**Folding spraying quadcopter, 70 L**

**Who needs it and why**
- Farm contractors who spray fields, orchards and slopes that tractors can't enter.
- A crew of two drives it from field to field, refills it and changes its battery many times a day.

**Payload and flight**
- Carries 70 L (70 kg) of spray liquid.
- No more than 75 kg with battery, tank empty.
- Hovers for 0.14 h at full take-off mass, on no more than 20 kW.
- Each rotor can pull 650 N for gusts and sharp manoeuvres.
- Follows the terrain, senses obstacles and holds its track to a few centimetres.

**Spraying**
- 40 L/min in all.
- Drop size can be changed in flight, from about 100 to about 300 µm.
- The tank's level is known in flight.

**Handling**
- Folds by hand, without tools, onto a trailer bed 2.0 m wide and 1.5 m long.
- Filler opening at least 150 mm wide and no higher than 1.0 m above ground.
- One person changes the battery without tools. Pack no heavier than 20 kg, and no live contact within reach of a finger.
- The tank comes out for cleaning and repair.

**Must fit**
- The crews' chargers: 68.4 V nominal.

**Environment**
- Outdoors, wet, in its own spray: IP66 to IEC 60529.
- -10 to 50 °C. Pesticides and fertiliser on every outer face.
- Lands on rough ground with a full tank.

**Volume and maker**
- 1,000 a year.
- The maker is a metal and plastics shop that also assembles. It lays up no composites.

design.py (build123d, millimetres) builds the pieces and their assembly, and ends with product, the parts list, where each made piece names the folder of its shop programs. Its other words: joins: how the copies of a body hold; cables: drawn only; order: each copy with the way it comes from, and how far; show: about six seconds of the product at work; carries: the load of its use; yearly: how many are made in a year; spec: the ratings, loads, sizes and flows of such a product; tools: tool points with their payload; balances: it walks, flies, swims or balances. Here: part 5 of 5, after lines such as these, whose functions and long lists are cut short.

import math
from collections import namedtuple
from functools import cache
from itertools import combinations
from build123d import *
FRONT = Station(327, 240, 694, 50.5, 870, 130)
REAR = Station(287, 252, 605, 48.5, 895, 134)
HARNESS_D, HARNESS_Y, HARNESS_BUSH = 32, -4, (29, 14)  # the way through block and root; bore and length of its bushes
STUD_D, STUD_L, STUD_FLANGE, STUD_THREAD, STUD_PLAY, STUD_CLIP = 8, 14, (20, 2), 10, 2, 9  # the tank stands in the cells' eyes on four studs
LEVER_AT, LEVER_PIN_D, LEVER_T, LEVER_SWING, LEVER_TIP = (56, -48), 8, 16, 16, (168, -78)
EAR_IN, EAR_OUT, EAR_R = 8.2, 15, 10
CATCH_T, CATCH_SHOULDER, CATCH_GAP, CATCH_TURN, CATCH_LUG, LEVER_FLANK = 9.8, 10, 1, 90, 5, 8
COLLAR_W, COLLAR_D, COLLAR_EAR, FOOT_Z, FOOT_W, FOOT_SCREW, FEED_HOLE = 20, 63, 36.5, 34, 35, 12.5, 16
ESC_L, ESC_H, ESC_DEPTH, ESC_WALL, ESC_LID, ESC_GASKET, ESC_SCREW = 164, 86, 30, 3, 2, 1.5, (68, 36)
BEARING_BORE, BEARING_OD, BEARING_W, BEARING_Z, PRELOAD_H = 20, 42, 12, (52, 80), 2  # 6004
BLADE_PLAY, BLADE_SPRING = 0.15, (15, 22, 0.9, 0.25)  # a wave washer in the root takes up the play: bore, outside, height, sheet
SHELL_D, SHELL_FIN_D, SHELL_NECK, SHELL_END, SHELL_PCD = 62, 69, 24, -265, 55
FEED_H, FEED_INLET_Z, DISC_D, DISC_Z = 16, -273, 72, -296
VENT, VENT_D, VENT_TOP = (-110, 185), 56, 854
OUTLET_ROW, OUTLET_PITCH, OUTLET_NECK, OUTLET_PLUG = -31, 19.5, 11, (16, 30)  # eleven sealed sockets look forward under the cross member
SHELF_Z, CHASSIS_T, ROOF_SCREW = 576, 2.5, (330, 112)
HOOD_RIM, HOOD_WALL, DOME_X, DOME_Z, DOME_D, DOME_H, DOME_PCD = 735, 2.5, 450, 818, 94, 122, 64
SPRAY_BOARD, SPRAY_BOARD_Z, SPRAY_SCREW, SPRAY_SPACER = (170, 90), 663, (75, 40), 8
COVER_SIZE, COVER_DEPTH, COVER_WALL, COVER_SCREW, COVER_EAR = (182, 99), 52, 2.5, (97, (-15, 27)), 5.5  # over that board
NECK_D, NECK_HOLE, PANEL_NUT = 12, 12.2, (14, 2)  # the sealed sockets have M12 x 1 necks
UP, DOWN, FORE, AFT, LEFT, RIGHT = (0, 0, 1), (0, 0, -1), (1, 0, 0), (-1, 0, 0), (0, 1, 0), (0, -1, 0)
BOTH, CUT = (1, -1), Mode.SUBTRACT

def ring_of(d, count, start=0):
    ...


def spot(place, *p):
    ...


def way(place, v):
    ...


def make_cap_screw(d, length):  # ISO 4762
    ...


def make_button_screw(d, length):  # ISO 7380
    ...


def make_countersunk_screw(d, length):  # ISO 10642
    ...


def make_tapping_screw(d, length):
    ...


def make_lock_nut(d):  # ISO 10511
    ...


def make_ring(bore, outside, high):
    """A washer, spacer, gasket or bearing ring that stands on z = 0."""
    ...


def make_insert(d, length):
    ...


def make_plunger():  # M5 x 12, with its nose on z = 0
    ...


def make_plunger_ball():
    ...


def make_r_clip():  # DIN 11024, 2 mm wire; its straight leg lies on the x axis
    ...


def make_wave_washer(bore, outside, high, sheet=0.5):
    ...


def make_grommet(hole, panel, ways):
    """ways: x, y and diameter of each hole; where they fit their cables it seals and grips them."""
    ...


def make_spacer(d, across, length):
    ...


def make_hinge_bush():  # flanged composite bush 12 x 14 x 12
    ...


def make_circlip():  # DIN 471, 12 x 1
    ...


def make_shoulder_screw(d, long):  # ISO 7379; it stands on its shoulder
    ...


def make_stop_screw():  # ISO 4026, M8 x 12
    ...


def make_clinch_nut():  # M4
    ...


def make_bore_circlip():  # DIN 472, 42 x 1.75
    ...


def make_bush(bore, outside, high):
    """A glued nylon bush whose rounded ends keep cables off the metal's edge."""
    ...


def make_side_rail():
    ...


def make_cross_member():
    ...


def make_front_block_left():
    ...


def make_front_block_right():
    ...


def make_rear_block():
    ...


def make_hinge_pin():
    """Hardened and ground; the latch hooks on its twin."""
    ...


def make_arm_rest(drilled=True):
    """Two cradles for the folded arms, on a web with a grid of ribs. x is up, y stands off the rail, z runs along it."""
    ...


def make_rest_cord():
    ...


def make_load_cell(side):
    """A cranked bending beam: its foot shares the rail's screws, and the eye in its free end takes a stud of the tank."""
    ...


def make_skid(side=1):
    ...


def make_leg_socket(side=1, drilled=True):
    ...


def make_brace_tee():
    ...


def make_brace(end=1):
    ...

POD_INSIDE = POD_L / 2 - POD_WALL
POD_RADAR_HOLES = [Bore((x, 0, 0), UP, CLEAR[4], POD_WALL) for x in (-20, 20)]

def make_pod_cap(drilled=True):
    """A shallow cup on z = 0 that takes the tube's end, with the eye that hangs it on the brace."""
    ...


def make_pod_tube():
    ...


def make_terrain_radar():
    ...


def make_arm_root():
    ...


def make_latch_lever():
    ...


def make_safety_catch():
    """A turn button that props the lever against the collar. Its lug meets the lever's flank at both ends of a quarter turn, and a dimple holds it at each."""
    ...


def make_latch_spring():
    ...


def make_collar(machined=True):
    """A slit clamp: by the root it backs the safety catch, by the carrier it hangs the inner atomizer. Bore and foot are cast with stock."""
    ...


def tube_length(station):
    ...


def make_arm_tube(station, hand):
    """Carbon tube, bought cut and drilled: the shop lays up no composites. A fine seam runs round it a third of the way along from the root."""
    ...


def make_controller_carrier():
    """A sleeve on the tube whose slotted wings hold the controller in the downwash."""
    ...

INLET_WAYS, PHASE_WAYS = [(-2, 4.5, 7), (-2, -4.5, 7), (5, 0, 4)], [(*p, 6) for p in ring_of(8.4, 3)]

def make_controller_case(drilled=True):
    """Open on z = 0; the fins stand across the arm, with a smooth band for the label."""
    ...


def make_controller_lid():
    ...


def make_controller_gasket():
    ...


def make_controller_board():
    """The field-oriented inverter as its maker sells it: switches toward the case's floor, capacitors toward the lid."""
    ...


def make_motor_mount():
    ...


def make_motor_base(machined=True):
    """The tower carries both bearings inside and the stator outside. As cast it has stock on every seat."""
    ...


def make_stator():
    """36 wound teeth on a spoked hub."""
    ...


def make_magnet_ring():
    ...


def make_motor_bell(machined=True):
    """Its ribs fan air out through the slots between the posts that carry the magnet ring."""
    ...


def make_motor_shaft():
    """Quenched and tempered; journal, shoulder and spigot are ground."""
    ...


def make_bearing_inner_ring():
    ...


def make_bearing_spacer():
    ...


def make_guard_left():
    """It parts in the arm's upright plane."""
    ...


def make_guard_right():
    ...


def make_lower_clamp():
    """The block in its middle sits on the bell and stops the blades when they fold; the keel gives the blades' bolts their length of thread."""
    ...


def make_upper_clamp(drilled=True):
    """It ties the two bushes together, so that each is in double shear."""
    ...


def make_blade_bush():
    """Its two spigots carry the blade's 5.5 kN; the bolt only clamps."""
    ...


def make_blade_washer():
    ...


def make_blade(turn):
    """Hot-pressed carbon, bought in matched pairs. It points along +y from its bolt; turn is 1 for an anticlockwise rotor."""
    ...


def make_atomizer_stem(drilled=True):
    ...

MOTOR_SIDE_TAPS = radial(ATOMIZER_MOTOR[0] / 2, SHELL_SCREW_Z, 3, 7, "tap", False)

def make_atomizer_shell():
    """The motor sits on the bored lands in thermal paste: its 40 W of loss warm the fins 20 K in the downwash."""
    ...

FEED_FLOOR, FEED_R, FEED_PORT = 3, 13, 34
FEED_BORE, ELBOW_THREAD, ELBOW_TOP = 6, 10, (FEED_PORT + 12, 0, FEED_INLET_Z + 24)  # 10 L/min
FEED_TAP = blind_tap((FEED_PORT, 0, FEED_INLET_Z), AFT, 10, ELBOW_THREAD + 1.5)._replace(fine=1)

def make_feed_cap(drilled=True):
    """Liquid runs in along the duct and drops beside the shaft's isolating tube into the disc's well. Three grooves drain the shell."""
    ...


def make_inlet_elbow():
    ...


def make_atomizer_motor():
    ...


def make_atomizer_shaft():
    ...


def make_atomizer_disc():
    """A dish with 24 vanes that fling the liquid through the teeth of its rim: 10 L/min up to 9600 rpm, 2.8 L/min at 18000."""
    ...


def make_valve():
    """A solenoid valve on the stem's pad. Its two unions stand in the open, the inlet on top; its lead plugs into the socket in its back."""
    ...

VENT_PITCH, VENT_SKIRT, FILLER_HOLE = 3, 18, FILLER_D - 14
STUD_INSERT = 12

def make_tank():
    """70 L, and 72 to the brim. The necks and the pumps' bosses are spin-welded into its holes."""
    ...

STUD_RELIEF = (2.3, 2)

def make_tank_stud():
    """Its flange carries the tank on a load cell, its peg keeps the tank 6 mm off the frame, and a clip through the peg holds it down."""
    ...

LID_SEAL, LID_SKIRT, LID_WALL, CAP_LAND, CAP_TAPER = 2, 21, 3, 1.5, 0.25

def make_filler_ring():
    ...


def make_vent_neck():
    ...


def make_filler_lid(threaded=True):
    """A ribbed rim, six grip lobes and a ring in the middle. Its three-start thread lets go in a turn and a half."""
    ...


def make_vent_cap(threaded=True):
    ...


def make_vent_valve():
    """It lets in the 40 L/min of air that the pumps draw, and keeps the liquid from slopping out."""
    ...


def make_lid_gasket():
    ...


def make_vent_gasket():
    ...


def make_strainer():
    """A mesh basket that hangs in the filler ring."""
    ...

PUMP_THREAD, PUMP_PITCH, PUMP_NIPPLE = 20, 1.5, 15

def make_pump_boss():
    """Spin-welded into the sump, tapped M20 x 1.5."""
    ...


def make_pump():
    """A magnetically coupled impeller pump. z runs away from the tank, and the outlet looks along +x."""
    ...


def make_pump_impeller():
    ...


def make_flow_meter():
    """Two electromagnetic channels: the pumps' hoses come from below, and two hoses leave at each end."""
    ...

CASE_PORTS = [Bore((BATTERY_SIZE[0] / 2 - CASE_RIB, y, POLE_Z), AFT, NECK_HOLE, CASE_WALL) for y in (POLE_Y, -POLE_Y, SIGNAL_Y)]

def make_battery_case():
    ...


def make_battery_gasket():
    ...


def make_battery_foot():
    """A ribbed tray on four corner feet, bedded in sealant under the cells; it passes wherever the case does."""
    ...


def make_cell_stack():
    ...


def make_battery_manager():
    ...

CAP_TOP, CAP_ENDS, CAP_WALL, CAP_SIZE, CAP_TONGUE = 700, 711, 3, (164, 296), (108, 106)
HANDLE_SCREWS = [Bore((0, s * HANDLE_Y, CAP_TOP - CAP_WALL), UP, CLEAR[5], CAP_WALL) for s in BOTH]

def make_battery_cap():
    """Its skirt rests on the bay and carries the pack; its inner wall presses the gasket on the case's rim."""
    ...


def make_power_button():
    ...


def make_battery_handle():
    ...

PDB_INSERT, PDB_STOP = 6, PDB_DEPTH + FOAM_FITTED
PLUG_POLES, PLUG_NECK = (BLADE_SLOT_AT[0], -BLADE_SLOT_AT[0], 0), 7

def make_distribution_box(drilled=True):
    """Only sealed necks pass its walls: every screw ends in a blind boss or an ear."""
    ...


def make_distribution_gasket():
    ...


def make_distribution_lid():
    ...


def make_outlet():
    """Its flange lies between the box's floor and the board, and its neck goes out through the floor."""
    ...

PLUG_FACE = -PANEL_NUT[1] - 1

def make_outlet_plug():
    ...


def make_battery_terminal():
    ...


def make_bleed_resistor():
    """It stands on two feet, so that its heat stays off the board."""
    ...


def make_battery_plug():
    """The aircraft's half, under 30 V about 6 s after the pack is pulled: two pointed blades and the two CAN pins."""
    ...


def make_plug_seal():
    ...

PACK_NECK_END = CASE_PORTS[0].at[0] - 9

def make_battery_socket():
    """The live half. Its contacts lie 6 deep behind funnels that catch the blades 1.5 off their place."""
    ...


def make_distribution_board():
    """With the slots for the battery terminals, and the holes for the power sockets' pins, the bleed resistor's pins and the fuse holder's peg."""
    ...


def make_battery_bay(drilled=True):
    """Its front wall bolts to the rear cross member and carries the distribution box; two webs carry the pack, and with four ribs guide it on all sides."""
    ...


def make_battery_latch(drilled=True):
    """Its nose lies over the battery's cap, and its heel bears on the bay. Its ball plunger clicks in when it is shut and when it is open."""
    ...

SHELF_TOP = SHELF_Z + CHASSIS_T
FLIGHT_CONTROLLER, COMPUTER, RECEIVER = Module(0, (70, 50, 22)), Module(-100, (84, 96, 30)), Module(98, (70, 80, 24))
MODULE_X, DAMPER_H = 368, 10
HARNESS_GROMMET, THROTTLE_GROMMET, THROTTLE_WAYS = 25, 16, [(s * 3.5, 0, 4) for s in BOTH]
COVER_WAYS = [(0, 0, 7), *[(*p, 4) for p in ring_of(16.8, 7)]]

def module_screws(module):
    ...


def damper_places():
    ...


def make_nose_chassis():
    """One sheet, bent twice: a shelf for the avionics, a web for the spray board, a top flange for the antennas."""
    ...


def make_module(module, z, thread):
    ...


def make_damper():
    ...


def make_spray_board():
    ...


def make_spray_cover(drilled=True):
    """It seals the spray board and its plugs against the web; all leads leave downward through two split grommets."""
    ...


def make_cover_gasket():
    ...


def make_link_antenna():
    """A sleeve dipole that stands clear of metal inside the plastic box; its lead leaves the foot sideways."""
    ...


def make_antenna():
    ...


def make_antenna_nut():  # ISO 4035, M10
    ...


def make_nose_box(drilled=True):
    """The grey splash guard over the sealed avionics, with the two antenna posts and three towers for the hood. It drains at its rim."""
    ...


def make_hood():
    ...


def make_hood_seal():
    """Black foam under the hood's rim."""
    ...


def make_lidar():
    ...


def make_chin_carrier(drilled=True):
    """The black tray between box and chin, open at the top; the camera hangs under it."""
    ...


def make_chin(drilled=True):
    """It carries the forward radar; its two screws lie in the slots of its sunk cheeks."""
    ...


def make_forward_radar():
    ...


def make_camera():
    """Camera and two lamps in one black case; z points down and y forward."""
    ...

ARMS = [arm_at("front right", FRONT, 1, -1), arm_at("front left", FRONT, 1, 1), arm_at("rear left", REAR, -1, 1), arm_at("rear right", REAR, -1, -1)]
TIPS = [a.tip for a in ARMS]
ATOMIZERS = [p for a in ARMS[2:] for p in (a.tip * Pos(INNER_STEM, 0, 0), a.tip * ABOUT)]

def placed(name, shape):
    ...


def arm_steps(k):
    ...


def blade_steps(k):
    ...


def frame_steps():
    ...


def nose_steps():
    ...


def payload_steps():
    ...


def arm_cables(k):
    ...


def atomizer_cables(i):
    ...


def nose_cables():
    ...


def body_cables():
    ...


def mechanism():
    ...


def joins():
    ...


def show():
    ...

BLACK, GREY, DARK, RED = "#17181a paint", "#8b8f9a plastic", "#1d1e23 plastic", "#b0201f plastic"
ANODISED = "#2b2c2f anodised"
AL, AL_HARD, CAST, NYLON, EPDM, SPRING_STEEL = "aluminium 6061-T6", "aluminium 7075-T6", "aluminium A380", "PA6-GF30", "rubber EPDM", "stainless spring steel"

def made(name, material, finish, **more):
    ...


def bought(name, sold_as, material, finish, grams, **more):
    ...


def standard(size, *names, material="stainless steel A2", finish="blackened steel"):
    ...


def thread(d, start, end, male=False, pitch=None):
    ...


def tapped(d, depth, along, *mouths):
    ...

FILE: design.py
def pieces():
    motor, pump = "frameless outrunner motor 153 x 28, 36 slots, 38 rpm/V, sensorless, 26 N m, resin-sealed windings", "magnetic-drive impeller pump with brushless motor and driver, 68 V 200 W, 20 L/min, swivel union, IP66"
    spinner = "brushless motor 48 x 60 with sensorless driver, 68 V 300 W, 0.25 N m up to 9600 rpm, 18000 rpm, IP67"
    plunger, neck = "ball plunger M5 x 12, slot, stainless, 6 to 12 N", [thread(NECK_D, (0, 0, 0), (0, 0, -OUTLET_NECK), True, 1)]
    connectors = {"Arm": "single-pole power connector, 6 mm contact, 120 A, 220 A peak", "Trunk": "M12 power connector, K-coded, two pairs of 16 A pins", "Bus": "M12 connector, A-coded, 5 pins, 4 A"}
    rows = [
        *[made(n, AL, BLACK) for n in ("Front block left", "Front block right", "Rear block", "Brace tee", "Front brace", "Rear brace", "Skid left", "Skid right")],
        *[made(n, AL, ANODISED) for n in ("Side rail", "Cross member", "Arm root", "Controller carrier", "Motor mount")], made("Atomizer shell", "aluminium 6063-T6", ANODISED),
        *[made(n, AL_HARD, ANODISED) for n in ("Latch lever", "Lower clamp", "Upper clamp")],
        *[made(n, CAST, "#2b2c2f paint") for n in ("Leg socket left", "Leg socket right", "Collar", "Motor base", "Motor bell")], made("Controller case", CAST, BLACK),
        made("Controller lid", "aluminium 5052-H32", ANODISED), made("Nose chassis", "aluminium 5052-H32", ANODISED), made("Battery case", "aluminium 6063-T6", "#55575b anodised"),
        made("Motor shaft", "stainless steel 420", "stainless steel"), *[made(n, "stainless steel 303", "stainless steel") for n in ("Bearing spacer", "Blade bush")], made("Latch spring", "stainless spring steel 301", "stainless steel"),
        *[made(n, "stainless steel 420", "stainless steel", folder="hinge_pin") for n in ("Hinge pin", "Latch pin")], made("Battery latch", AL, ANODISED),
        made("Blade washer", "acetal (POM)", DARK), made("Safety catch", "PA6", "#d9692a plastic"),
        *[made(n, NYLON, DARK) for n in ("Arm rest", "Guard left", "Guard right", "Atomizer stem", "Feed cap", "Atomizer disc")],
        *[made(n, EPDM, "black rubber") for n in ("Controller gasket", "Lid gasket", "Vent gasket")], made("Hood seal", "foam", "black rubber"), made("Chin carrier", "ASA", DARK),
        made("Pod tube", "PVC", "#a9aaac plastic"), made("Pod cap", "ASA", "#a9aaac plastic"), made("Nose box", "ASA", GREY), made("Hood", "ASA", RED), made("Chin", "ASA", RED),
        made("Battery bay", NYLON + " V0", RED), made("Battery cap", "PC-ABS V0", "#83868c plastic"), made("Battery foot", "PC-ABS V0", "#55575b plastic"),
        made("Tank", "HDPE", "#dfe2da plastic"), made("Vent neck", "HDPE", DARK, threads=[thread(VENT_D, (0, 0, 0), (0, 0, -VENT_SKIRT - 2), True, VENT_PITCH)]),
        made("Filler ring", "HDPE", "#dfe2da plastic"), made("Filler lid", "PP", GREY),
        made("Vent cap", "PP", DARK, threads=[thread(VENT_D, (0, 0, 0), (0, 0, -VENT_SKIRT), pitch=VENT_PITCH)]), made("Pump boss", "HDPE", "#dfe2da plastic"),
        made("Distribution board", "FR4", "green"), made("Spray board", "FR4", "green"),
        made("Tank stud", "stainless steel 303", "stainless steel", threads=[thread(6, (0, 0, STUD_RELIEF[1]), (0, 0, STUD_THREAD), True)]), made("Distribution lid", "aluminium 5052-H32", ANODISED),
        *[made(n, "PC-ABS V0", DARK) for n in ("Distribution box", "Spray cover")], *[made(n, "foam", "black rubber") for n in ("Distribution gasket", "Cover gasket", "Battery gasket", "Plug seal")],

        *[bought(f"Arm tube {a.name}", f"carbon fibre tube 55 x 50 x {tube_length(a.station):g}, drilled", "carbon fibre", "#232427 plastic", round(0.63 * tube_length(a.station))) for a in ARMS],
        *[bought(f"Blade {turn}", f"carbon fibre folding propeller blade 63 x 32 in, {turn}", "carbon fibre", "#3d3e40 plastic", 330) for turn in ("anticlockwise", "clockwise")],
        bought("Stator", motor, "electrical steel", "copper", 1750), bought("Magnet ring", motor, "steel", "#4a4c50 paint", 900),
        bought("Controller board", "potted field-oriented inverter 18S, 80 V, 120 A, 220 A peak, PWM input, screw terminals, with thermal pad", "FR4", "green", 190),
        bought("Preload washer", "wave spring washer for bearing 6004, 41.6 x 35 x 0.5, 75 N", "spring steel", "bright steel", 1.6, flexible=True),
        *[bought(f"{n} plunger, thread lock", plunger, "stainless steel", "stainless steel", 1.4, threads=[thread(5, (0, 0, 0), (0, 0, -12), True)]) for n in ("Catch", "Latch")],
        *[bought(f"{n} ball", plunger, "stainless steel", "stainless steel", 0.11) for n in ("Catch", "Latch")],
        bought("Tank clip", "R-clip 2 mm, for 8 to 10 mm pin, DIN11024, stainless A2", SPRING_STEEL, "stainless steel", 2.4, flexible=True),
        bought("Blade spring", "wave spring washer 15 x 22 x 0.25, for 15 mm shaft, 35 N, stainless", SPRING_STEEL, "bright steel", 0.4, flexible=True),
        *[bought(n, "shoulder screw 5 x 10, M4, stainless", "stainless steel A2", "blackened steel", 4, threads=[thread(4, (0, 0, 0), (0, 0, -8), True)]) for n in ("Catch screw, thread lock", "Latch screw, nylon patch")],
        bought("Lever screw", "shoulder screw 8 x 30, M6, ISO 7379, stainless", "stainless steel A2", "blackened steel", 19, threads=[thread(6, (0, 0, 0), (0, 0, -11), True)]),
        bought("Bearing circlip", "bore circlip DIN 472 42 x 1.75, groove 44.5 x 1.85, stainless", SPRING_STEEL, "bright steel", 5.4),
        bought("Hinge bush", "flanged composite bush 12 x 14 x 12, PTFE lined", "steel", "bronze", 5),
        *[bought(n, "shaft circlip DIN 471 12 x 1, stainless", SPRING_STEEL, "bright steel", 0.5) for n in ("Hinge circlip", "Latch circlip")],
        bought("Shaft washer", "large washer ISO 7093 8.4 x 24 x 2", "stainless steel", "stainless steel", 6), bought("Blade bolt washer", "spacer sleeve 8.4 x 20 x 4", "stainless steel", "blackened steel", 8),
        bought("Inlet grommet", "rubber grommet for a 25 mm hole, three ways 7, 7 and 4, 2 mm panel", "rubber", "black rubber", 3),
        bought("Shelf grommet", "rubber grommet for a 25 mm hole, 25 x 21.5, 2.5 mm panel", "rubber", "black rubber", 2),
        bought("Cover grommet", "split sealing grommet for a 25 mm hole, one way 7 and seven ways 4, 2.5 mm panel", EPDM, "black rubber", 4),
        bought("Throttle grommet", "rubber grommet for a 16 mm hole, two ways 4, 2.5 mm panel", "rubber", "black rubber", 2),
        *[bought(name, f"nylon cable bush {size}", "PA6", DARK, 1) for name, size in (("Cable bush", "22 x 20 x 10"), ("Hose bush", "16 x 14.6 x 10"), ("Block bush", "32 x 29 x 14"), ("Root bush", "32 x 29 x 14"))],
        bought("Phase grommet", "rubber grommet for a 20 mm hole, three ways 6, 3 mm panel", "rubber", "black rubber", 2),
        bought("Rest cord", "rubber cord 8 x 44, 60 Shore A", EPDM, "black rubber", 3), bought("Pump gasket", "flat gasket 20.2 x 38 x 2", "rubber FKM", "black rubber", 3),
        bought("Vent valve", "two-way umbrella vent valve for a 12 mm hole, 2.5 mm panel, opens at 10 mbar", "rubber FKM", "black rubber", 2),
        bought("Power button", "piezo push button M12 x 1, IP68, 24 V 0.2 A", "aluminium", BLACK, 5, threads=[thread(12, (0, 0, 0), (0, 0, -14), True, 1)]),
        *[bought(f"Load cell {hand}", f"cranked beam load cell 50 kg with a 12 mm eye, 300 % safe load, IP67, {hand} hand", "aluminium", BLACK, 60) for hand in ("left", "right")],
        bought("Atomizer motor", spinner, "aluminium", BLACK, 300, threads=[t for h in MOTOR_SIDE_TAPS for t in tapped(3, h.depth, h.along, h.at)]),
        bought("Atomizer motor shaft", spinner, "stainless steel", "stainless steel", 15, threads=[thread(4, (0, 0, DISC_Z), (0, 0, DISC_Z - 8), True)]),
        bought("Spray valve", "solenoid valve 12 V 4 W, normally closed, bore 6, FKM seals, push-in ports for 10 mm hose, IP66", "PPS", "#2b2c2f plastic", 130),
        bought("Inlet elbow", "push-on hose elbow M10 x 1 for 10 mm hose, bore 6, with clamp nut and thread sealant", "stainless steel", "blackened steel", 24,
               threads=[thread(FEED_TAP.d, FEED_TAP.at, (FEED_PORT - ELBOW_THREAD, 0, FEED_INLET_Z), True, FEED_TAP.fine)]),
        bought("Pump", pump, "PPS", BLACK, 520, threads=[thread(PUMP_THREAD, (0, 0, 0), (0, 0, -PUMP_NIPPLE), True, PUMP_PITCH)]), bought("Pump impeller", pump, "PPS", DARK, 60),
        bought("Flow meter", "electromagnetic flow meter, two channels, 12 V, 1 to 25 L/min each, push-in ports, IP66", "PPS", DARK, 180), bought("Filler strainer", "filler strainer basket 174, 50 mesh", "PP", "white plastic", 60),
        bought("Cell stack", "potted lithium battery cell stack 18S, 68.4 V 45 Ah, with thermistors", "lithium cells", "silver paint", 13600),
        bought("Battery manager", "potted battery protection and management board 18S, switch for 500 A and 800 A for 10 s, with precharge, fuse and CAN", "FR4", "green", 420),
        bought("Battery handle", "rubber-clad carrying handle, 144 mm centres, M5", "rubber on steel", "black rubber", 90, threads=tapped(5, 9, UP, *[(*h.at[:2], CAP_TOP) for h in HANDLE_SCREWS])),
        bought("Battery plug", "keyed blade plug 500 A, 800 A for 10 s, with two signal pins, three sealed M12 x 1 necks", "PA6", DARK, 130,
               threads=[thread(NECK_D, (0, y, 0), (0, y, -PLUG_NECK), True, 1) for y in PLUG_POLES]),
        bought("Battery socket", "touch-proof keyed blade socket 500 A, 800 A for 10 s, with floating insert and two signal contacts, three sealed M12 x 1 necks", "PA6", DARK, 190,
               threads=[thread(NECK_D, h.at, (PACK_NECK_END, *h.at[1:]), True, 1) for h in CASE_PORTS]),
        bought("Battery terminal", "solder-in power terminal for 70 mm2 braid, 500 A", "copper", "bright steel", 28),
        bought("Bleed resistor", "wirewound ceramic resistor 1 kohm 20 W, 60 x 14 x 13, on feet, for boards", "ceramic", "white plastic", 26),
        *[bought(f"{name} socket", f"{kind}, keyed, IP67: socket for boards with M12 x 1 neck and O-ring", "brass", "bright steel", 16, threads=neck) for name, kind in connectors.items()],
        *[bought(f"{name} plug", f"{kind}, keyed, IP67: cable plug", "PA6", DARK, 14, threads=[thread(NECK_D, (0, 0, PLUG_FACE), (0, 0, -OUTLET_NECK), pitch=1)]) for name, kind in connectors.items()],
        *[bought(n, "thin panel nut M12x1, hexagon 14, 2 thick, brass", "brass", "bright steel", 1.1, threads=[thread(NECK_D, (0, 0, 0), (0, 0, PANEL_NUT[1]), pitch=1)]) for n in ("Outlet nut", "Plug nut", "Battery socket nut")],
        bought("Spray board spacer", f"hexagon standoff M3 x {SPRAY_SPACER}", "brass", "brass", 1.3, threads=tapped(3, SPRAY_SPACER, UP, (0, 0, 0))),
        bought("Flight controller", "flight controller with three inertial sensors, 12 V 4 W, CAN, four isolated PWM outputs, IP67", "aluminium", BLACK, 110, threads=tapped(3, 7, UP, *[(*p, SHELF_TOP + DAMPER_H) for p in damper_places()])),
        bought("Perception computer", "perception computer, 12 V 15 W, IP67", "aluminium", BLACK, 330, threads=tapped(4, 7, UP, *[(*p, SHELF_TOP) for p in module_screws(COMPUTER)])),
        bought("Receiver", "dual-antenna RTK receiver with control and video link, 12 V 6 W, IP67", "aluminium", BLACK, 150, threads=tapped(4, 7, UP, *[(*p, SHELF_TOP) for p in module_screws(RECEIVER)])),
        bought("Damper", "rubber buffer 10 x 10, M3 stud and thread", "rubber", "black rubber", 3, threads=[thread(3, (0, 0, 0), (0, 0, 4.5)), thread(3, (0, 0, DAMPER_H), (0, 0, DAMPER_H + 5), True)]),
        bought("Antenna", "helix antenna for RTK, M10 stud", "ABS", DARK, 35, threads=[thread(10, (0, 0, 0), (0, 0, -11), True)]),
        bought("Link antenna", "dipole antenna 2.4 and 5.8 GHz, M10 stud, IP67", "ABS", DARK, 18, threads=[thread(10, (0, 0, 0), (0, 0, -11), True)]),
        bought("Lidar", "dome lidar 360 degrees, 150 m, 12 V 8 W, IP67", "PC", "#a4a6ad plastic", 420, threads=tapped(4, 8, UP, *[(*p, 0) for p in ring_of(DOME_PCD, 3)])),
        bought("Forward radar", "phased-array radar 100 m, 12 V 5 W, IP67", "PC", "#3a3b3d plastic", 130, threads=tapped(3, 5, UP, (0, 42, 0), (0, -42, 0))),
        bought("Camera", "2K camera with infrared lamps, 12 V 8 W, IP67", "aluminium", BLACK, 210, threads=tapped(4, 8, UP, (24, 26, 0), (-24, 26, 0))),
        bought("Terrain radar", "millimetre-wave terrain radar, 12 V 4 W, IP66", "PC", DARK, 200, threads=[t for s in BOTH for t in tapped(4, 8, (0, 0, -s), *[(*h.at[:2], s * POD_INSIDE) for h in POD_RADAR_HOLES])]),

        standard("BEARING 6004", "Bearing outer ring", "Bearing inner ring", material="bearing steel 100Cr6", finish="bright steel"), standard("ISO4026 M8x12", "Stop screw, thread lock"),
        standard("CLINCH M4", "Roof nut", "Cover nut", material="steel", finish="zinc steel"), standard("ISO4035 M12x1", "Button nut"), standard("NYLON M5", "Battery sealing washer", material="PA6", finish=DARK),
        *[standard(f"INSERT M{d}x{length}", name, material="brass", finish="brass") for name, (d, length) in INSERTS.items()],
        *[standard(f"{norm} M{d}x{length}", name, material="stainless steel " + ("A4-80" if name.startswith("Blade") else "A2")) for name, (norm, d, length) in SCREWS.items()],
        *[standard(f"TAPPING {d}x{length}", name) for name, (d, length) in TAPPING.items()],
        *[standard(f"ISO10511 M{d}", name) for name, d in NUTS.items()], standard("ISO4035 M10", "Antenna nut"), standard("ISO7089 M6", "Bay washer"),
    ]
    return {name: entry for row in rows for name, entry in row.items()}


CAP, BUTTON, SUNK = "ISO4762", "ISO7380", "ISO10642"
# Bolts across a hollow section work as shear pins: their lock nuts are drawn only snug.
SCREWS = {
    "Beam screw, thread lock": (BUTTON, 6, 12), "Load cell screw, nylon patch": (CAP, 6, 20), "Socket screw, thread lock": (CAP, 8, 20), "Leg bolt": (CAP, 5, 45), "Brace bolt": (CAP, 5, 35), "Pod radar screw, nylon patch": (BUTTON, 4, 8),
    "Root screw, thread lock": (CAP, 6, 10), "Collar screw, nylon patch": (CAP, 4, 14), "Carrier screw, thread lock": (BUTTON, 5, 10), "Controller board screw, nylon patch": (BUTTON, 3, 5), "Controller screw, nylon patch": (CAP, 4, 35), "Mount bolt": (CAP, 6, 75),
    "Motor screw, thread lock": (CAP, 6, 20), "Stator screw, thread lock": (CAP, 4, 16), "Shaft screw, thread lock": (CAP, 8, 20), "Ring screw, thread lock": (SUNK, 3, 8), "Guard screw, nylon patch": (CAP, 4, 10),
    "Clamp screw, thread lock": (CAP, 6, 35), "Blade bolt, thread lock": (CAP, 8, 40), "Stem screw, nylon patch": (CAP, 4, 14), "Shell screw, nylon patch": (CAP, 3, 10), "Feed cap screw, nylon patch": (BUTTON, 3, 8), "Module bolt": (CAP, 6, 45),
    "Lip screw, thread lock": (CAP, 3, 6), "Shell side screw, thread lock": (BUTTON, 3, 12), "Cover screw, nylon patch": (BUTTON, 4, 10), "Bay screw, nylon patch": (SUNK, 4, 8), "Battery screw, nylon patch": (CAP, 5, 16), "Handle screw, nylon patch": (BUTTON, 5, 10), "Damper screw, nylon patch": (BUTTON, 3, 6),
    "Shelf screw, thread lock": (BUTTON, 4, 8), "Spray board screw, nylon patch": (BUTTON, 3, 5), "Web screw, nylon patch": (SUNK, 3, 6), "Roof screw, nylon patch": (BUTTON, 4, 8), "Lidar screw, nylon patch": (BUTTON, 4, 8), "Wall screw": (CAP, 4, 12), "Camera screw, nylon patch": (BUTTON, 4, 8), "Radar screw, nylon patch": (BUTTON, 3, 6),
}
TAPPING = {"Rest screw": (4.8, 13), "Meter screw": (4.8, 13), "Pod screw": (3.5, 9.5), "Valve screw": (2.9, 9.5), "Hood screw": (4.2, 16), "Chin screw": (3.5, 13),
           "Distribution screw": (2.9, 9.5), "Distribution lid screw": (2.9, 9.5)}
INSERTS = {"Latch insert": (4, 8), "Box insert": (4, PDB_INSERT), "Tank insert": (6, STUD_INSERT)}
NUTS = {"Leg nut": 5, "Brace nut": 5, "Lever nut": 6, "Mount nut": 6, "Disc nut": 4, "Bay nut": 6, "Nose nut": 6, "Wall nut": 4}


def fasteners(name):
    if name in SCREWS:
        norm, d, length = SCREWS[name]
        return placed(name, {CAP: make_cap_screw, BUTTON: make_button_screw, SUNK: make_countersunk_screw}[norm](d, length))
    if name in INSERTS:
        return placed(name, make_insert(*INSERTS[name]))
    return placed(name, make_tapping_screw(*TAPPING[name]) if name in TAPPING else make_lock_nut(NUTS[name]))


if __name__ == "__main__":
    assembly = Compound(children=[
        *placed("Cross member", make_cross_member()),  # Cross member
        *placed("Side rail", make_side_rail()),  # Side rail
        *placed("Front block left", make_front_block_left()),  # Front block left
        *placed("Front block right", make_front_block_right()),  # Front block right
        *placed("Rear block", make_rear_block()),  # Rear block
        *fasteners("Beam screw, thread lock"),  # Beam screw, thread lock
        *placed("Load cell left", make_load_cell(1)),  # Load cell left
        *placed("Load cell right", make_load_cell(-1)),  # Load cell right
        *fasteners("Load cell screw, nylon patch"),  # Load cell screw, nylon patch
        *placed("Block bush", make_bush(HARNESS_BUSH[0], HARNESS_D, HARNESS_BUSH[1])),  # Block bush
        *placed("Arm rest", make_arm_rest()),  # Arm rest
        *placed("Rest cord", make_rest_cord()),  # Rest cord
        *fasteners("Rest screw"),  # Rest screw
        *placed("Skid left", make_skid(1)),  # Skid left
        *placed("Skid right", make_skid(-1)),  # Skid right
        *placed("Leg socket left", make_leg_socket(1)),  # Leg socket left
        *placed("Leg socket right", make_leg_socket(-1)),  # Leg socket right
        *fasteners("Socket screw, thread lock"),  # Socket screw, thread lock
        *fasteners("Leg bolt"),  # Leg bolt
        *fasteners("Leg nut"),  # Leg nut
        *placed("Brace tee", make_brace_tee()),  # Brace tee
        *placed("Front brace", make_brace(1)),  # Front brace
        *placed("Rear brace", make_brace(-1)),  # Rear brace
        *fasteners("Brace bolt"),  # Brace bolt
        *fasteners("Brace nut"),  # Brace nut
        *placed("Pod tube", make_pod_tube()),  # Pod tube
        *placed("Pod cap", make_pod_cap()),  # Pod cap
        *placed("Terrain radar", make_terrain_radar()),  # Terrain radar
        *fasteners("Pod radar screw, nylon patch"),  # Pod radar screw, nylon patch
        *fasteners("Pod screw"),  # Pod screw
        *placed("Arm root", make_arm_root()),  # Arm root
        *placed("Arm tube front right", make_arm_tube(FRONT, -1)),  # Arm tube front right
        *placed("Arm tube front left", make_arm_tube(FRONT, 1)),  # Arm tube front left
        *placed("Arm tube rear left", make_arm_tube(REAR, -1)),  # Arm tube rear left
        *placed("Arm tube rear right", make_arm_tube(REAR, 1)),  # Arm tube rear right
        *fasteners("Root screw, thread lock"),  # Root screw, thread lock
        *placed("Stop screw, thread lock", make_stop_screw()),  # Stop screw, thread lock
        *placed("Root bush", make_bush(HARNESS_BUSH[0], HARNESS_D, HARNESS_BUSH[1])),  # Root bush
        *placed("Hinge bush", make_hinge_bush()),  # Hinge bush
        *placed("Hinge pin", make_hinge_pin()),  # Hinge pin
        *placed("Hinge circlip", make_circlip()),  # Hinge circlip
        *placed("Latch pin", make_hinge_pin()),  # Latch pin
        *placed("Latch circlip", make_circlip()),  # Latch circlip
        *placed("Latch lever", make_latch_lever()),  # Latch lever
        *placed("Lever screw", make_shoulder_screw(LEVER_PIN_D, 2 * EAR_OUT)),  # Lever screw
        *fasteners("Lever nut"),  # Lever nut
        *placed("Latch spring", make_latch_spring()),  # Latch spring
        *placed("Safety catch", make_safety_catch()),  # Safety catch
        *placed("Catch plunger, thread lock", make_plunger()),  # Catch plunger, thread lock
        *placed("Catch ball", make_plunger_ball()),  # Catch ball
        *placed("Catch screw, thread lock", make_shoulder_screw(5, CATCH_SHOULDER)),  # Catch screw, thread lock
        *placed("Collar", make_collar()),  # Collar
        *fasteners("Collar screw, nylon patch"),  # Collar screw, nylon patch
        *placed("Controller carrier", make_controller_carrier()),  # Controller carrier
        *placed("Cable bush", make_bush(20, 22, 10)),  # Cable bush
        *fasteners("Carrier screw, thread lock"),  # Carrier screw, thread lock
        *fasteners("Lip screw, thread lock"),  # Lip screw, thread lock
        *placed("Controller lid", make_controller_lid()),  # Controller lid
        *placed("Controller gasket", make_controller_gasket()),  # Controller gasket
        *placed("Inlet grommet", make_grommet(25, ESC_LID, INLET_WAYS)),  # Inlet grommet
        *placed("Controller case", make_controller_case()),  # Controller case
        *placed("Controller board", make_controller_board()),  # Controller board
        *fasteners("Controller board screw, nylon patch"),  # Controller board screw, nylon patch
        *placed("Phase grommet", make_grommet(20, ESC_WALL, PHASE_WAYS)),  # Phase grommet
        *fasteners("Controller screw, nylon patch"),  # Controller screw, nylon patch
        *placed("Motor mount", make_motor_mount()),  # Motor mount
        *fasteners("Mount bolt"),  # Mount bolt
        *fasteners("Mount nut"),  # Mount nut
        *placed("Motor base", make_motor_base()),  # Motor base
        *fasteners("Motor screw, thread lock"),  # Motor screw, thread lock
        *placed("Stator", make_stator()),  # Stator
        *fasteners("Stator screw, thread lock"),  # Stator screw, thread lock
        *placed("Bearing outer ring", make_ring(27.1, BEARING_OD, BEARING_W)),  # Bearing outer ring
        *placed("Bearing inner ring", make_bearing_inner_ring()),  # Bearing inner ring
        *placed("Preload washer", make_wave_washer(35, 41.6, PRELOAD_H)),  # Preload washer
        *placed("Bearing circlip", make_bore_circlip()),  # Bearing circlip
        *placed("Bearing spacer", make_bearing_spacer()),  # Bearing spacer
        *placed("Motor shaft", make_motor_shaft()),  # Motor shaft
        *placed("Shaft washer", make_ring(8.4, 24, 2)),  # Shaft washer
        *fasteners("Shaft screw, thread lock"),  # Shaft screw, thread lock
        *placed("Motor bell", make_motor_bell()),  # Motor bell
        *placed("Magnet ring", make_magnet_ring()),  # Magnet ring
        *fasteners("Ring screw, thread lock"),  # Ring screw, thread lock
        *placed("Guard left", make_guard_left()),  # Guard left
        *placed("Guard right", make_guard_right()),  # Guard right
        *fasteners("Guard screw, nylon patch"),  # Guard screw, nylon patch
        *placed("Lower clamp", make_lower_clamp()),  # Lower clamp
        *fasteners("Clamp screw, thread lock"),  # Clamp screw, thread lock
        *placed("Upper clamp", make_upper_clamp()),  # Upper clamp
        *placed("Blade anticlockwise", make_blade(1)),  # Blade anticlockwise
        *placed("Blade clockwise", make_blade(-1)),  # Blade clockwise
        *placed("Blade bush", make_blade_bush()),  # Blade bush
        *placed("Blade washer", make_blade_washer()),  # Blade washer
        *placed("Blade spring", make_wave_washer(*BLADE_SPRING)),  # Blade spring
        *placed("Blade bolt washer", make_ring(8.4, 20, 4)),  # Blade bolt washer
        *fasteners("Blade bolt, thread lock"),  # Blade bolt, thread lock
        *placed("Hose bush", make_bush(14.6, FEED_HOLE, 10)),  # Hose bush
        *placed("Atomizer stem", make_atomizer_stem()),  # Atomizer stem
        *fasteners("Stem screw, nylon patch"),  # Stem screw, nylon patch
        *placed("Atomizer shell", make_atomizer_shell()),  # Atomizer shell
        *placed("Feed cap", make_feed_cap()),  # Feed cap
        *placed("Inlet elbow", make_inlet_elbow()),  # Inlet elbow
        *fasteners("Shell screw, nylon patch"),  # Shell screw, nylon patch
        *fasteners("Feed cap screw, nylon patch"),  # Feed cap screw, nylon patch
        *fasteners("Shell side screw, thread lock"),  # Shell side screw, thread lock
        *placed("Atomizer motor", make_atomizer_motor()),  # Atomizer motor
        *placed("Atomizer motor shaft", make_atomizer_shaft()),  # Atomizer motor shaft
        *placed("Atomizer disc", make_atomizer_disc()),  # Atomizer disc
        *fasteners("Disc nut"),  # Disc nut
        *placed("Spray valve", make_valve()),  # Spray valve
        *fasteners("Valve screw"),  # Valve screw
        *placed("Tank", make_tank()),  # Tank
        *fasteners("Tank insert"),  # Tank insert
        *placed("Tank stud", make_tank_stud()),  # Tank stud
        *placed("Tank clip", make_r_clip()),  # Tank clip
        *placed("Filler ring", make_filler_ring()),  # Filler ring

        *placed("Vent neck", make_vent_neck()),  # Vent neck
        *placed("Filler strainer", make_strainer()),  # Filler strainer
        *placed("Lid gasket", make_lid_gasket()),  # Lid gasket
        *placed("Filler lid", make_filler_lid()),  # Filler lid
        *placed("Vent gasket", make_vent_gasket()),  # Vent gasket
        *placed("Vent cap", make_vent_cap()),  # Vent cap
        *placed("Vent valve", make_vent_valve()),  # Vent valve
        *placed("Pump boss", make_pump_boss()),  # Pump boss
        *placed("Pump gasket", make_ring(PUMP_THREAD + 0.2, 38, LID_SEAL)),  # Pump gasket
        *placed("Pump", make_pump()),  # Pump
        *placed("Pump impeller", make_pump_impeller()),  # Pump impeller
        *placed("Flow meter", make_flow_meter()),  # Flow meter
        *fasteners("Meter screw"),  # Meter screw
        *placed("Battery bay", make_battery_bay()),  # Battery bay
        *fasteners("Module bolt"),  # Module bolt
        *placed("Bay washer", make_ring(6.4, 12, 1.6)),  # Bay washer
        *fasteners("Bay nut"),  # Bay nut
        *fasteners("Nose nut"),  # Nose nut
        *placed("Distribution board", make_distribution_board()),  # Distribution board
        *placed("Distribution box", make_distribution_box()),  # Distribution box
        *fasteners("Box insert"),  # Box insert
        *fasteners("Distribution screw"),  # Distribution screw
        *placed("Battery terminal", make_battery_terminal()),  # Battery terminal
        *placed("Bleed resistor", make_bleed_resistor()),  # Bleed resistor
        *placed("Arm socket", make_outlet()),  # Arm socket
        *placed("Trunk socket", make_outlet()),  # Trunk socket
        *placed("Bus socket", make_outlet()),  # Bus socket
        *placed("Outlet nut", make_spacer(NECK_D, *PANEL_NUT)),  # Outlet nut
        *placed("Arm plug", make_outlet_plug()),  # Arm plug
        *placed("Trunk plug", make_outlet_plug()),  # Trunk plug
        *placed("Bus plug", make_outlet_plug()),  # Bus plug
        *placed("Distribution gasket", make_distribution_gasket()),  # Distribution gasket
        *placed("Distribution lid", make_distribution_lid()),  # Distribution lid
        *fasteners("Distribution lid screw"),  # Distribution lid screw
        *placed("Battery plug", make_battery_plug()),  # Battery plug
        *placed("Plug nut", make_spacer(NECK_D, *PANEL_NUT)),  # Plug nut
        *placed("Plug seal", make_plug_seal()),  # Plug seal
        *fasteners("Bay screw, nylon patch"),  # Bay screw, nylon patch
        *fasteners("Latch insert"),  # Latch insert
        *placed("Battery latch", make_battery_latch()),  # Battery latch
        *placed("Latch plunger, thread lock", make_plunger()),  # Latch plunger, thread lock
        *placed("Latch ball", make_plunger_ball()),  # Latch ball
        *placed("Latch screw, nylon patch", make_shoulder_screw(5, CATCH_SHOULDER)),  # Latch screw, nylon patch
        *placed("Power button", make_power_button()),  # Power button
        *placed("Button nut", make_spacer(12, 18, 6)),  # Button nut
        *placed("Battery case", make_battery_case()),  # Battery case
        *placed("Battery foot", make_battery_foot()),  # Battery foot
        *placed("Cell stack", make_cell_stack()),  # Cell stack
        *placed("Battery manager", make_battery_manager()),  # Battery manager
        *placed("Battery cap", make_battery_cap()),  # Battery cap
        *placed("Battery handle", make_battery_handle()),  # Battery handle
        *placed("Battery socket", make_battery_socket()),  # Battery socket
        *placed("Battery socket nut", make_spacer(NECK_D, *PANEL_NUT)),  # Battery socket nut
        *placed("Battery gasket", make_battery_gasket()),  # Battery gasket
        *placed("Battery sealing washer", make_ring(5.3, 10, 1)),  # Battery sealing washer
        *fasteners("Battery screw, nylon patch"),  # Battery screw, nylon patch
        *fasteners("Handle screw, nylon patch"),  # Handle screw, nylon patch
        *placed("Nose chassis", make_nose_chassis()),  # Nose chassis
        *placed("Shelf grommet", make_grommet(HARNESS_GROMMET, CHASSIS_T, [(0, 0, 21.5)])),  # Shelf grommet
        *placed("Throttle grommet", make_grommet(THROTTLE_GROMMET, CHASSIS_T, THROTTLE_WAYS)),  # Throttle grommet
        *placed("Flight controller", make_module(FLIGHT_CONTROLLER, SHELF_TOP + DAMPER_H, 3)),  # Flight controller
        *placed("Perception computer", make_module(COMPUTER, SHELF_TOP, 4)),  # Perception computer
        *placed("Receiver", make_module(RECEIVER, SHELF_TOP, 4)),  # Receiver
        *placed("Damper", make_damper()),  # Damper
        *fasteners("Damper screw, nylon patch"),  # Damper screw, nylon patch
        *fasteners("Shelf screw, thread lock"),  # Shelf screw, thread lock
        *placed("Spray board", make_spray_board()),  # Spray board
        *placed("Spray board spacer", make_spacer(3, 5.5, SPRAY_SPACER)),  # Spray board spacer
        *fasteners("Spray board screw, nylon patch"),  # Spray board screw, nylon patch
        *fasteners("Web screw, nylon patch"),  # Web screw, nylon patch
        *placed("Spray cover", make_spray_cover()),  # Spray cover
        *placed("Cover gasket", make_cover_gasket()),  # Cover gasket
        *placed("Cover grommet", make_grommet(HARNESS_GROMMET, COVER_WALL, COVER_WAYS)),  # Cover grommet
        *placed("Cover nut", make_clinch_nut()),  # Cover nut
        *fasteners("Cover screw, nylon patch"),  # Cover screw, nylon patch
        *placed("Antenna", make_antenna()),  # Antenna
        *placed("Link antenna", make_link_antenna()),  # Link antenna
        *placed("Antenna nut", make_antenna_nut()),  # Antenna nut
        *placed("Roof nut", make_clinch_nut()),  # Roof nut
        *placed("Nose box", make_nose_box()),  # Nose box
        *fasteners("Roof screw, nylon patch"),  # Roof screw, nylon patch
        *placed("Hood", make_hood()),  # Hood
        *placed("Hood seal", make_hood_seal()),  # Hood seal
        *fasteners("Hood screw"),  # Hood screw
        *placed("Lidar", make_lidar()),  # Lidar
        *fasteners("Lidar screw, nylon patch"),  # Lidar screw, nylon patch
        *placed("Chin carrier", make_chin_carrier()),  # Chin carrier
        *fasteners("Wall screw"),  # Wall screw
        *fasteners("Wall nut"),  # Wall nut
        *placed("Chin", make_chin()),  # Chin
        *fasteners("Chin screw"),  # Chin screw
        *placed("Forward radar", make_forward_radar()),  # Forward radar
        *fasteners("Radar screw, nylon patch"),  # Radar screw, nylon patch
        *placed("Camera", make_camera()),  # Camera
        *fasteners("Camera screw, nylon patch"),  # Camera screw, nylon patch
    ])

product = {
    "name": "Folding agricultural spraying quadcopter drone, 70 L",
    "yearly": 1000,
    "pieces": pieces(),
    **mechanism(),
    "joins": joins(),
    "order": [*frame_steps(), *nose_steps(), *[step for k in range(4) for step in arm_steps(k)], *payload_steps(), *[step for k in range(4) for step in blade_steps(k)]],
    # Rails: 68.4 V from the cells through the pack's switch, its socket and the aircraft's blades (500 A, 800 A for 10 s) to the distribution board: 290 A in loaded hover, 700 A at full thrust.
    #   A 1 kohm resistor across the board drains the blades and the controllers' capacitors once the pack is out.
    #   Each rotor: a red and a black 16 mm2 lead with thin FEP insulation (73 A, 175 A peak) from plugs on the distribution box to its controller's terminals, a throttle lead of its own
    #   from the flight controller, and three phase leads on to the stator. Only the pack's fuse guards these leads: a blown one would drop a quadcopter.
    #   Flight supply: a fused 20 W converter on the distribution board makes 12 V, 1.7 A, which the bus lead takes, with CAN, to flight controller and receiver. Each of the two also has
    #   the spray board's 12 V through a second diode, and its own fuse and hold-up capacitor. The terrain radar has a fused branch of the flight supply.
    #   The trunk takes 68.4 V, 24 A to the spray board, which feeds both pumps and the four atomizers, each through its fuse, and makes two rails of 12 V, 3.3 A: one for the computer and
    #   its sensors, one for its own circuit, the four valves and the flow meter, each through its fuse. The pack reports its charge and temperature on CAN.
    #   Lidar, forward radar and camera plug into the computer; the computer's video and the four antennas into the receiver, which hands the pilot's commands to the flight controller.
    #   There is no brake, encoder or stop button: the remote disarms the drives, and the battery's button cuts them.
    # Liquid: sump, pump, 16 mm hose, flow meter, a 10 x 7.5 hose to each valve, elbow, feed cap, disc; 10 L/min each. Hoses stand among the cables
    "cables": [*[c for k in range(4) for c in arm_cables(k)], *[c for i in range(4) for c in atomizer_cables(i)], *nose_cables(), *body_cables()],
    "tools": [{"on": "Tank-1", "at": (30, 0, 620), "payload_kg": 70}],
    "carries": [{"on": ["Tank-1"], "newtons": 690}],
    "balances": True,
    "show": show(),
    "spec": {"grams": 75000, "volts": 68.4, "watts": 20000, "run_hours": 0.14, "ip": 66, "use": "outdoor, wet", "celsius": [-10, 50],
             "loads": [{"on": "Lower clamp-1", "newtons": 650, "way": way(TIPS[0], UP)}],
             "flows": [{"of": "water", "bar": 2, "in": spot(at, *ELBOW_TOP[:2], ELBOW_TOP[2] - 3), "out": spot(at, FEED_R, 0, SHELL_END - FEED_H + 1), "bore": FEED_BORE} for at in ATOMIZERS[:1]]},
}
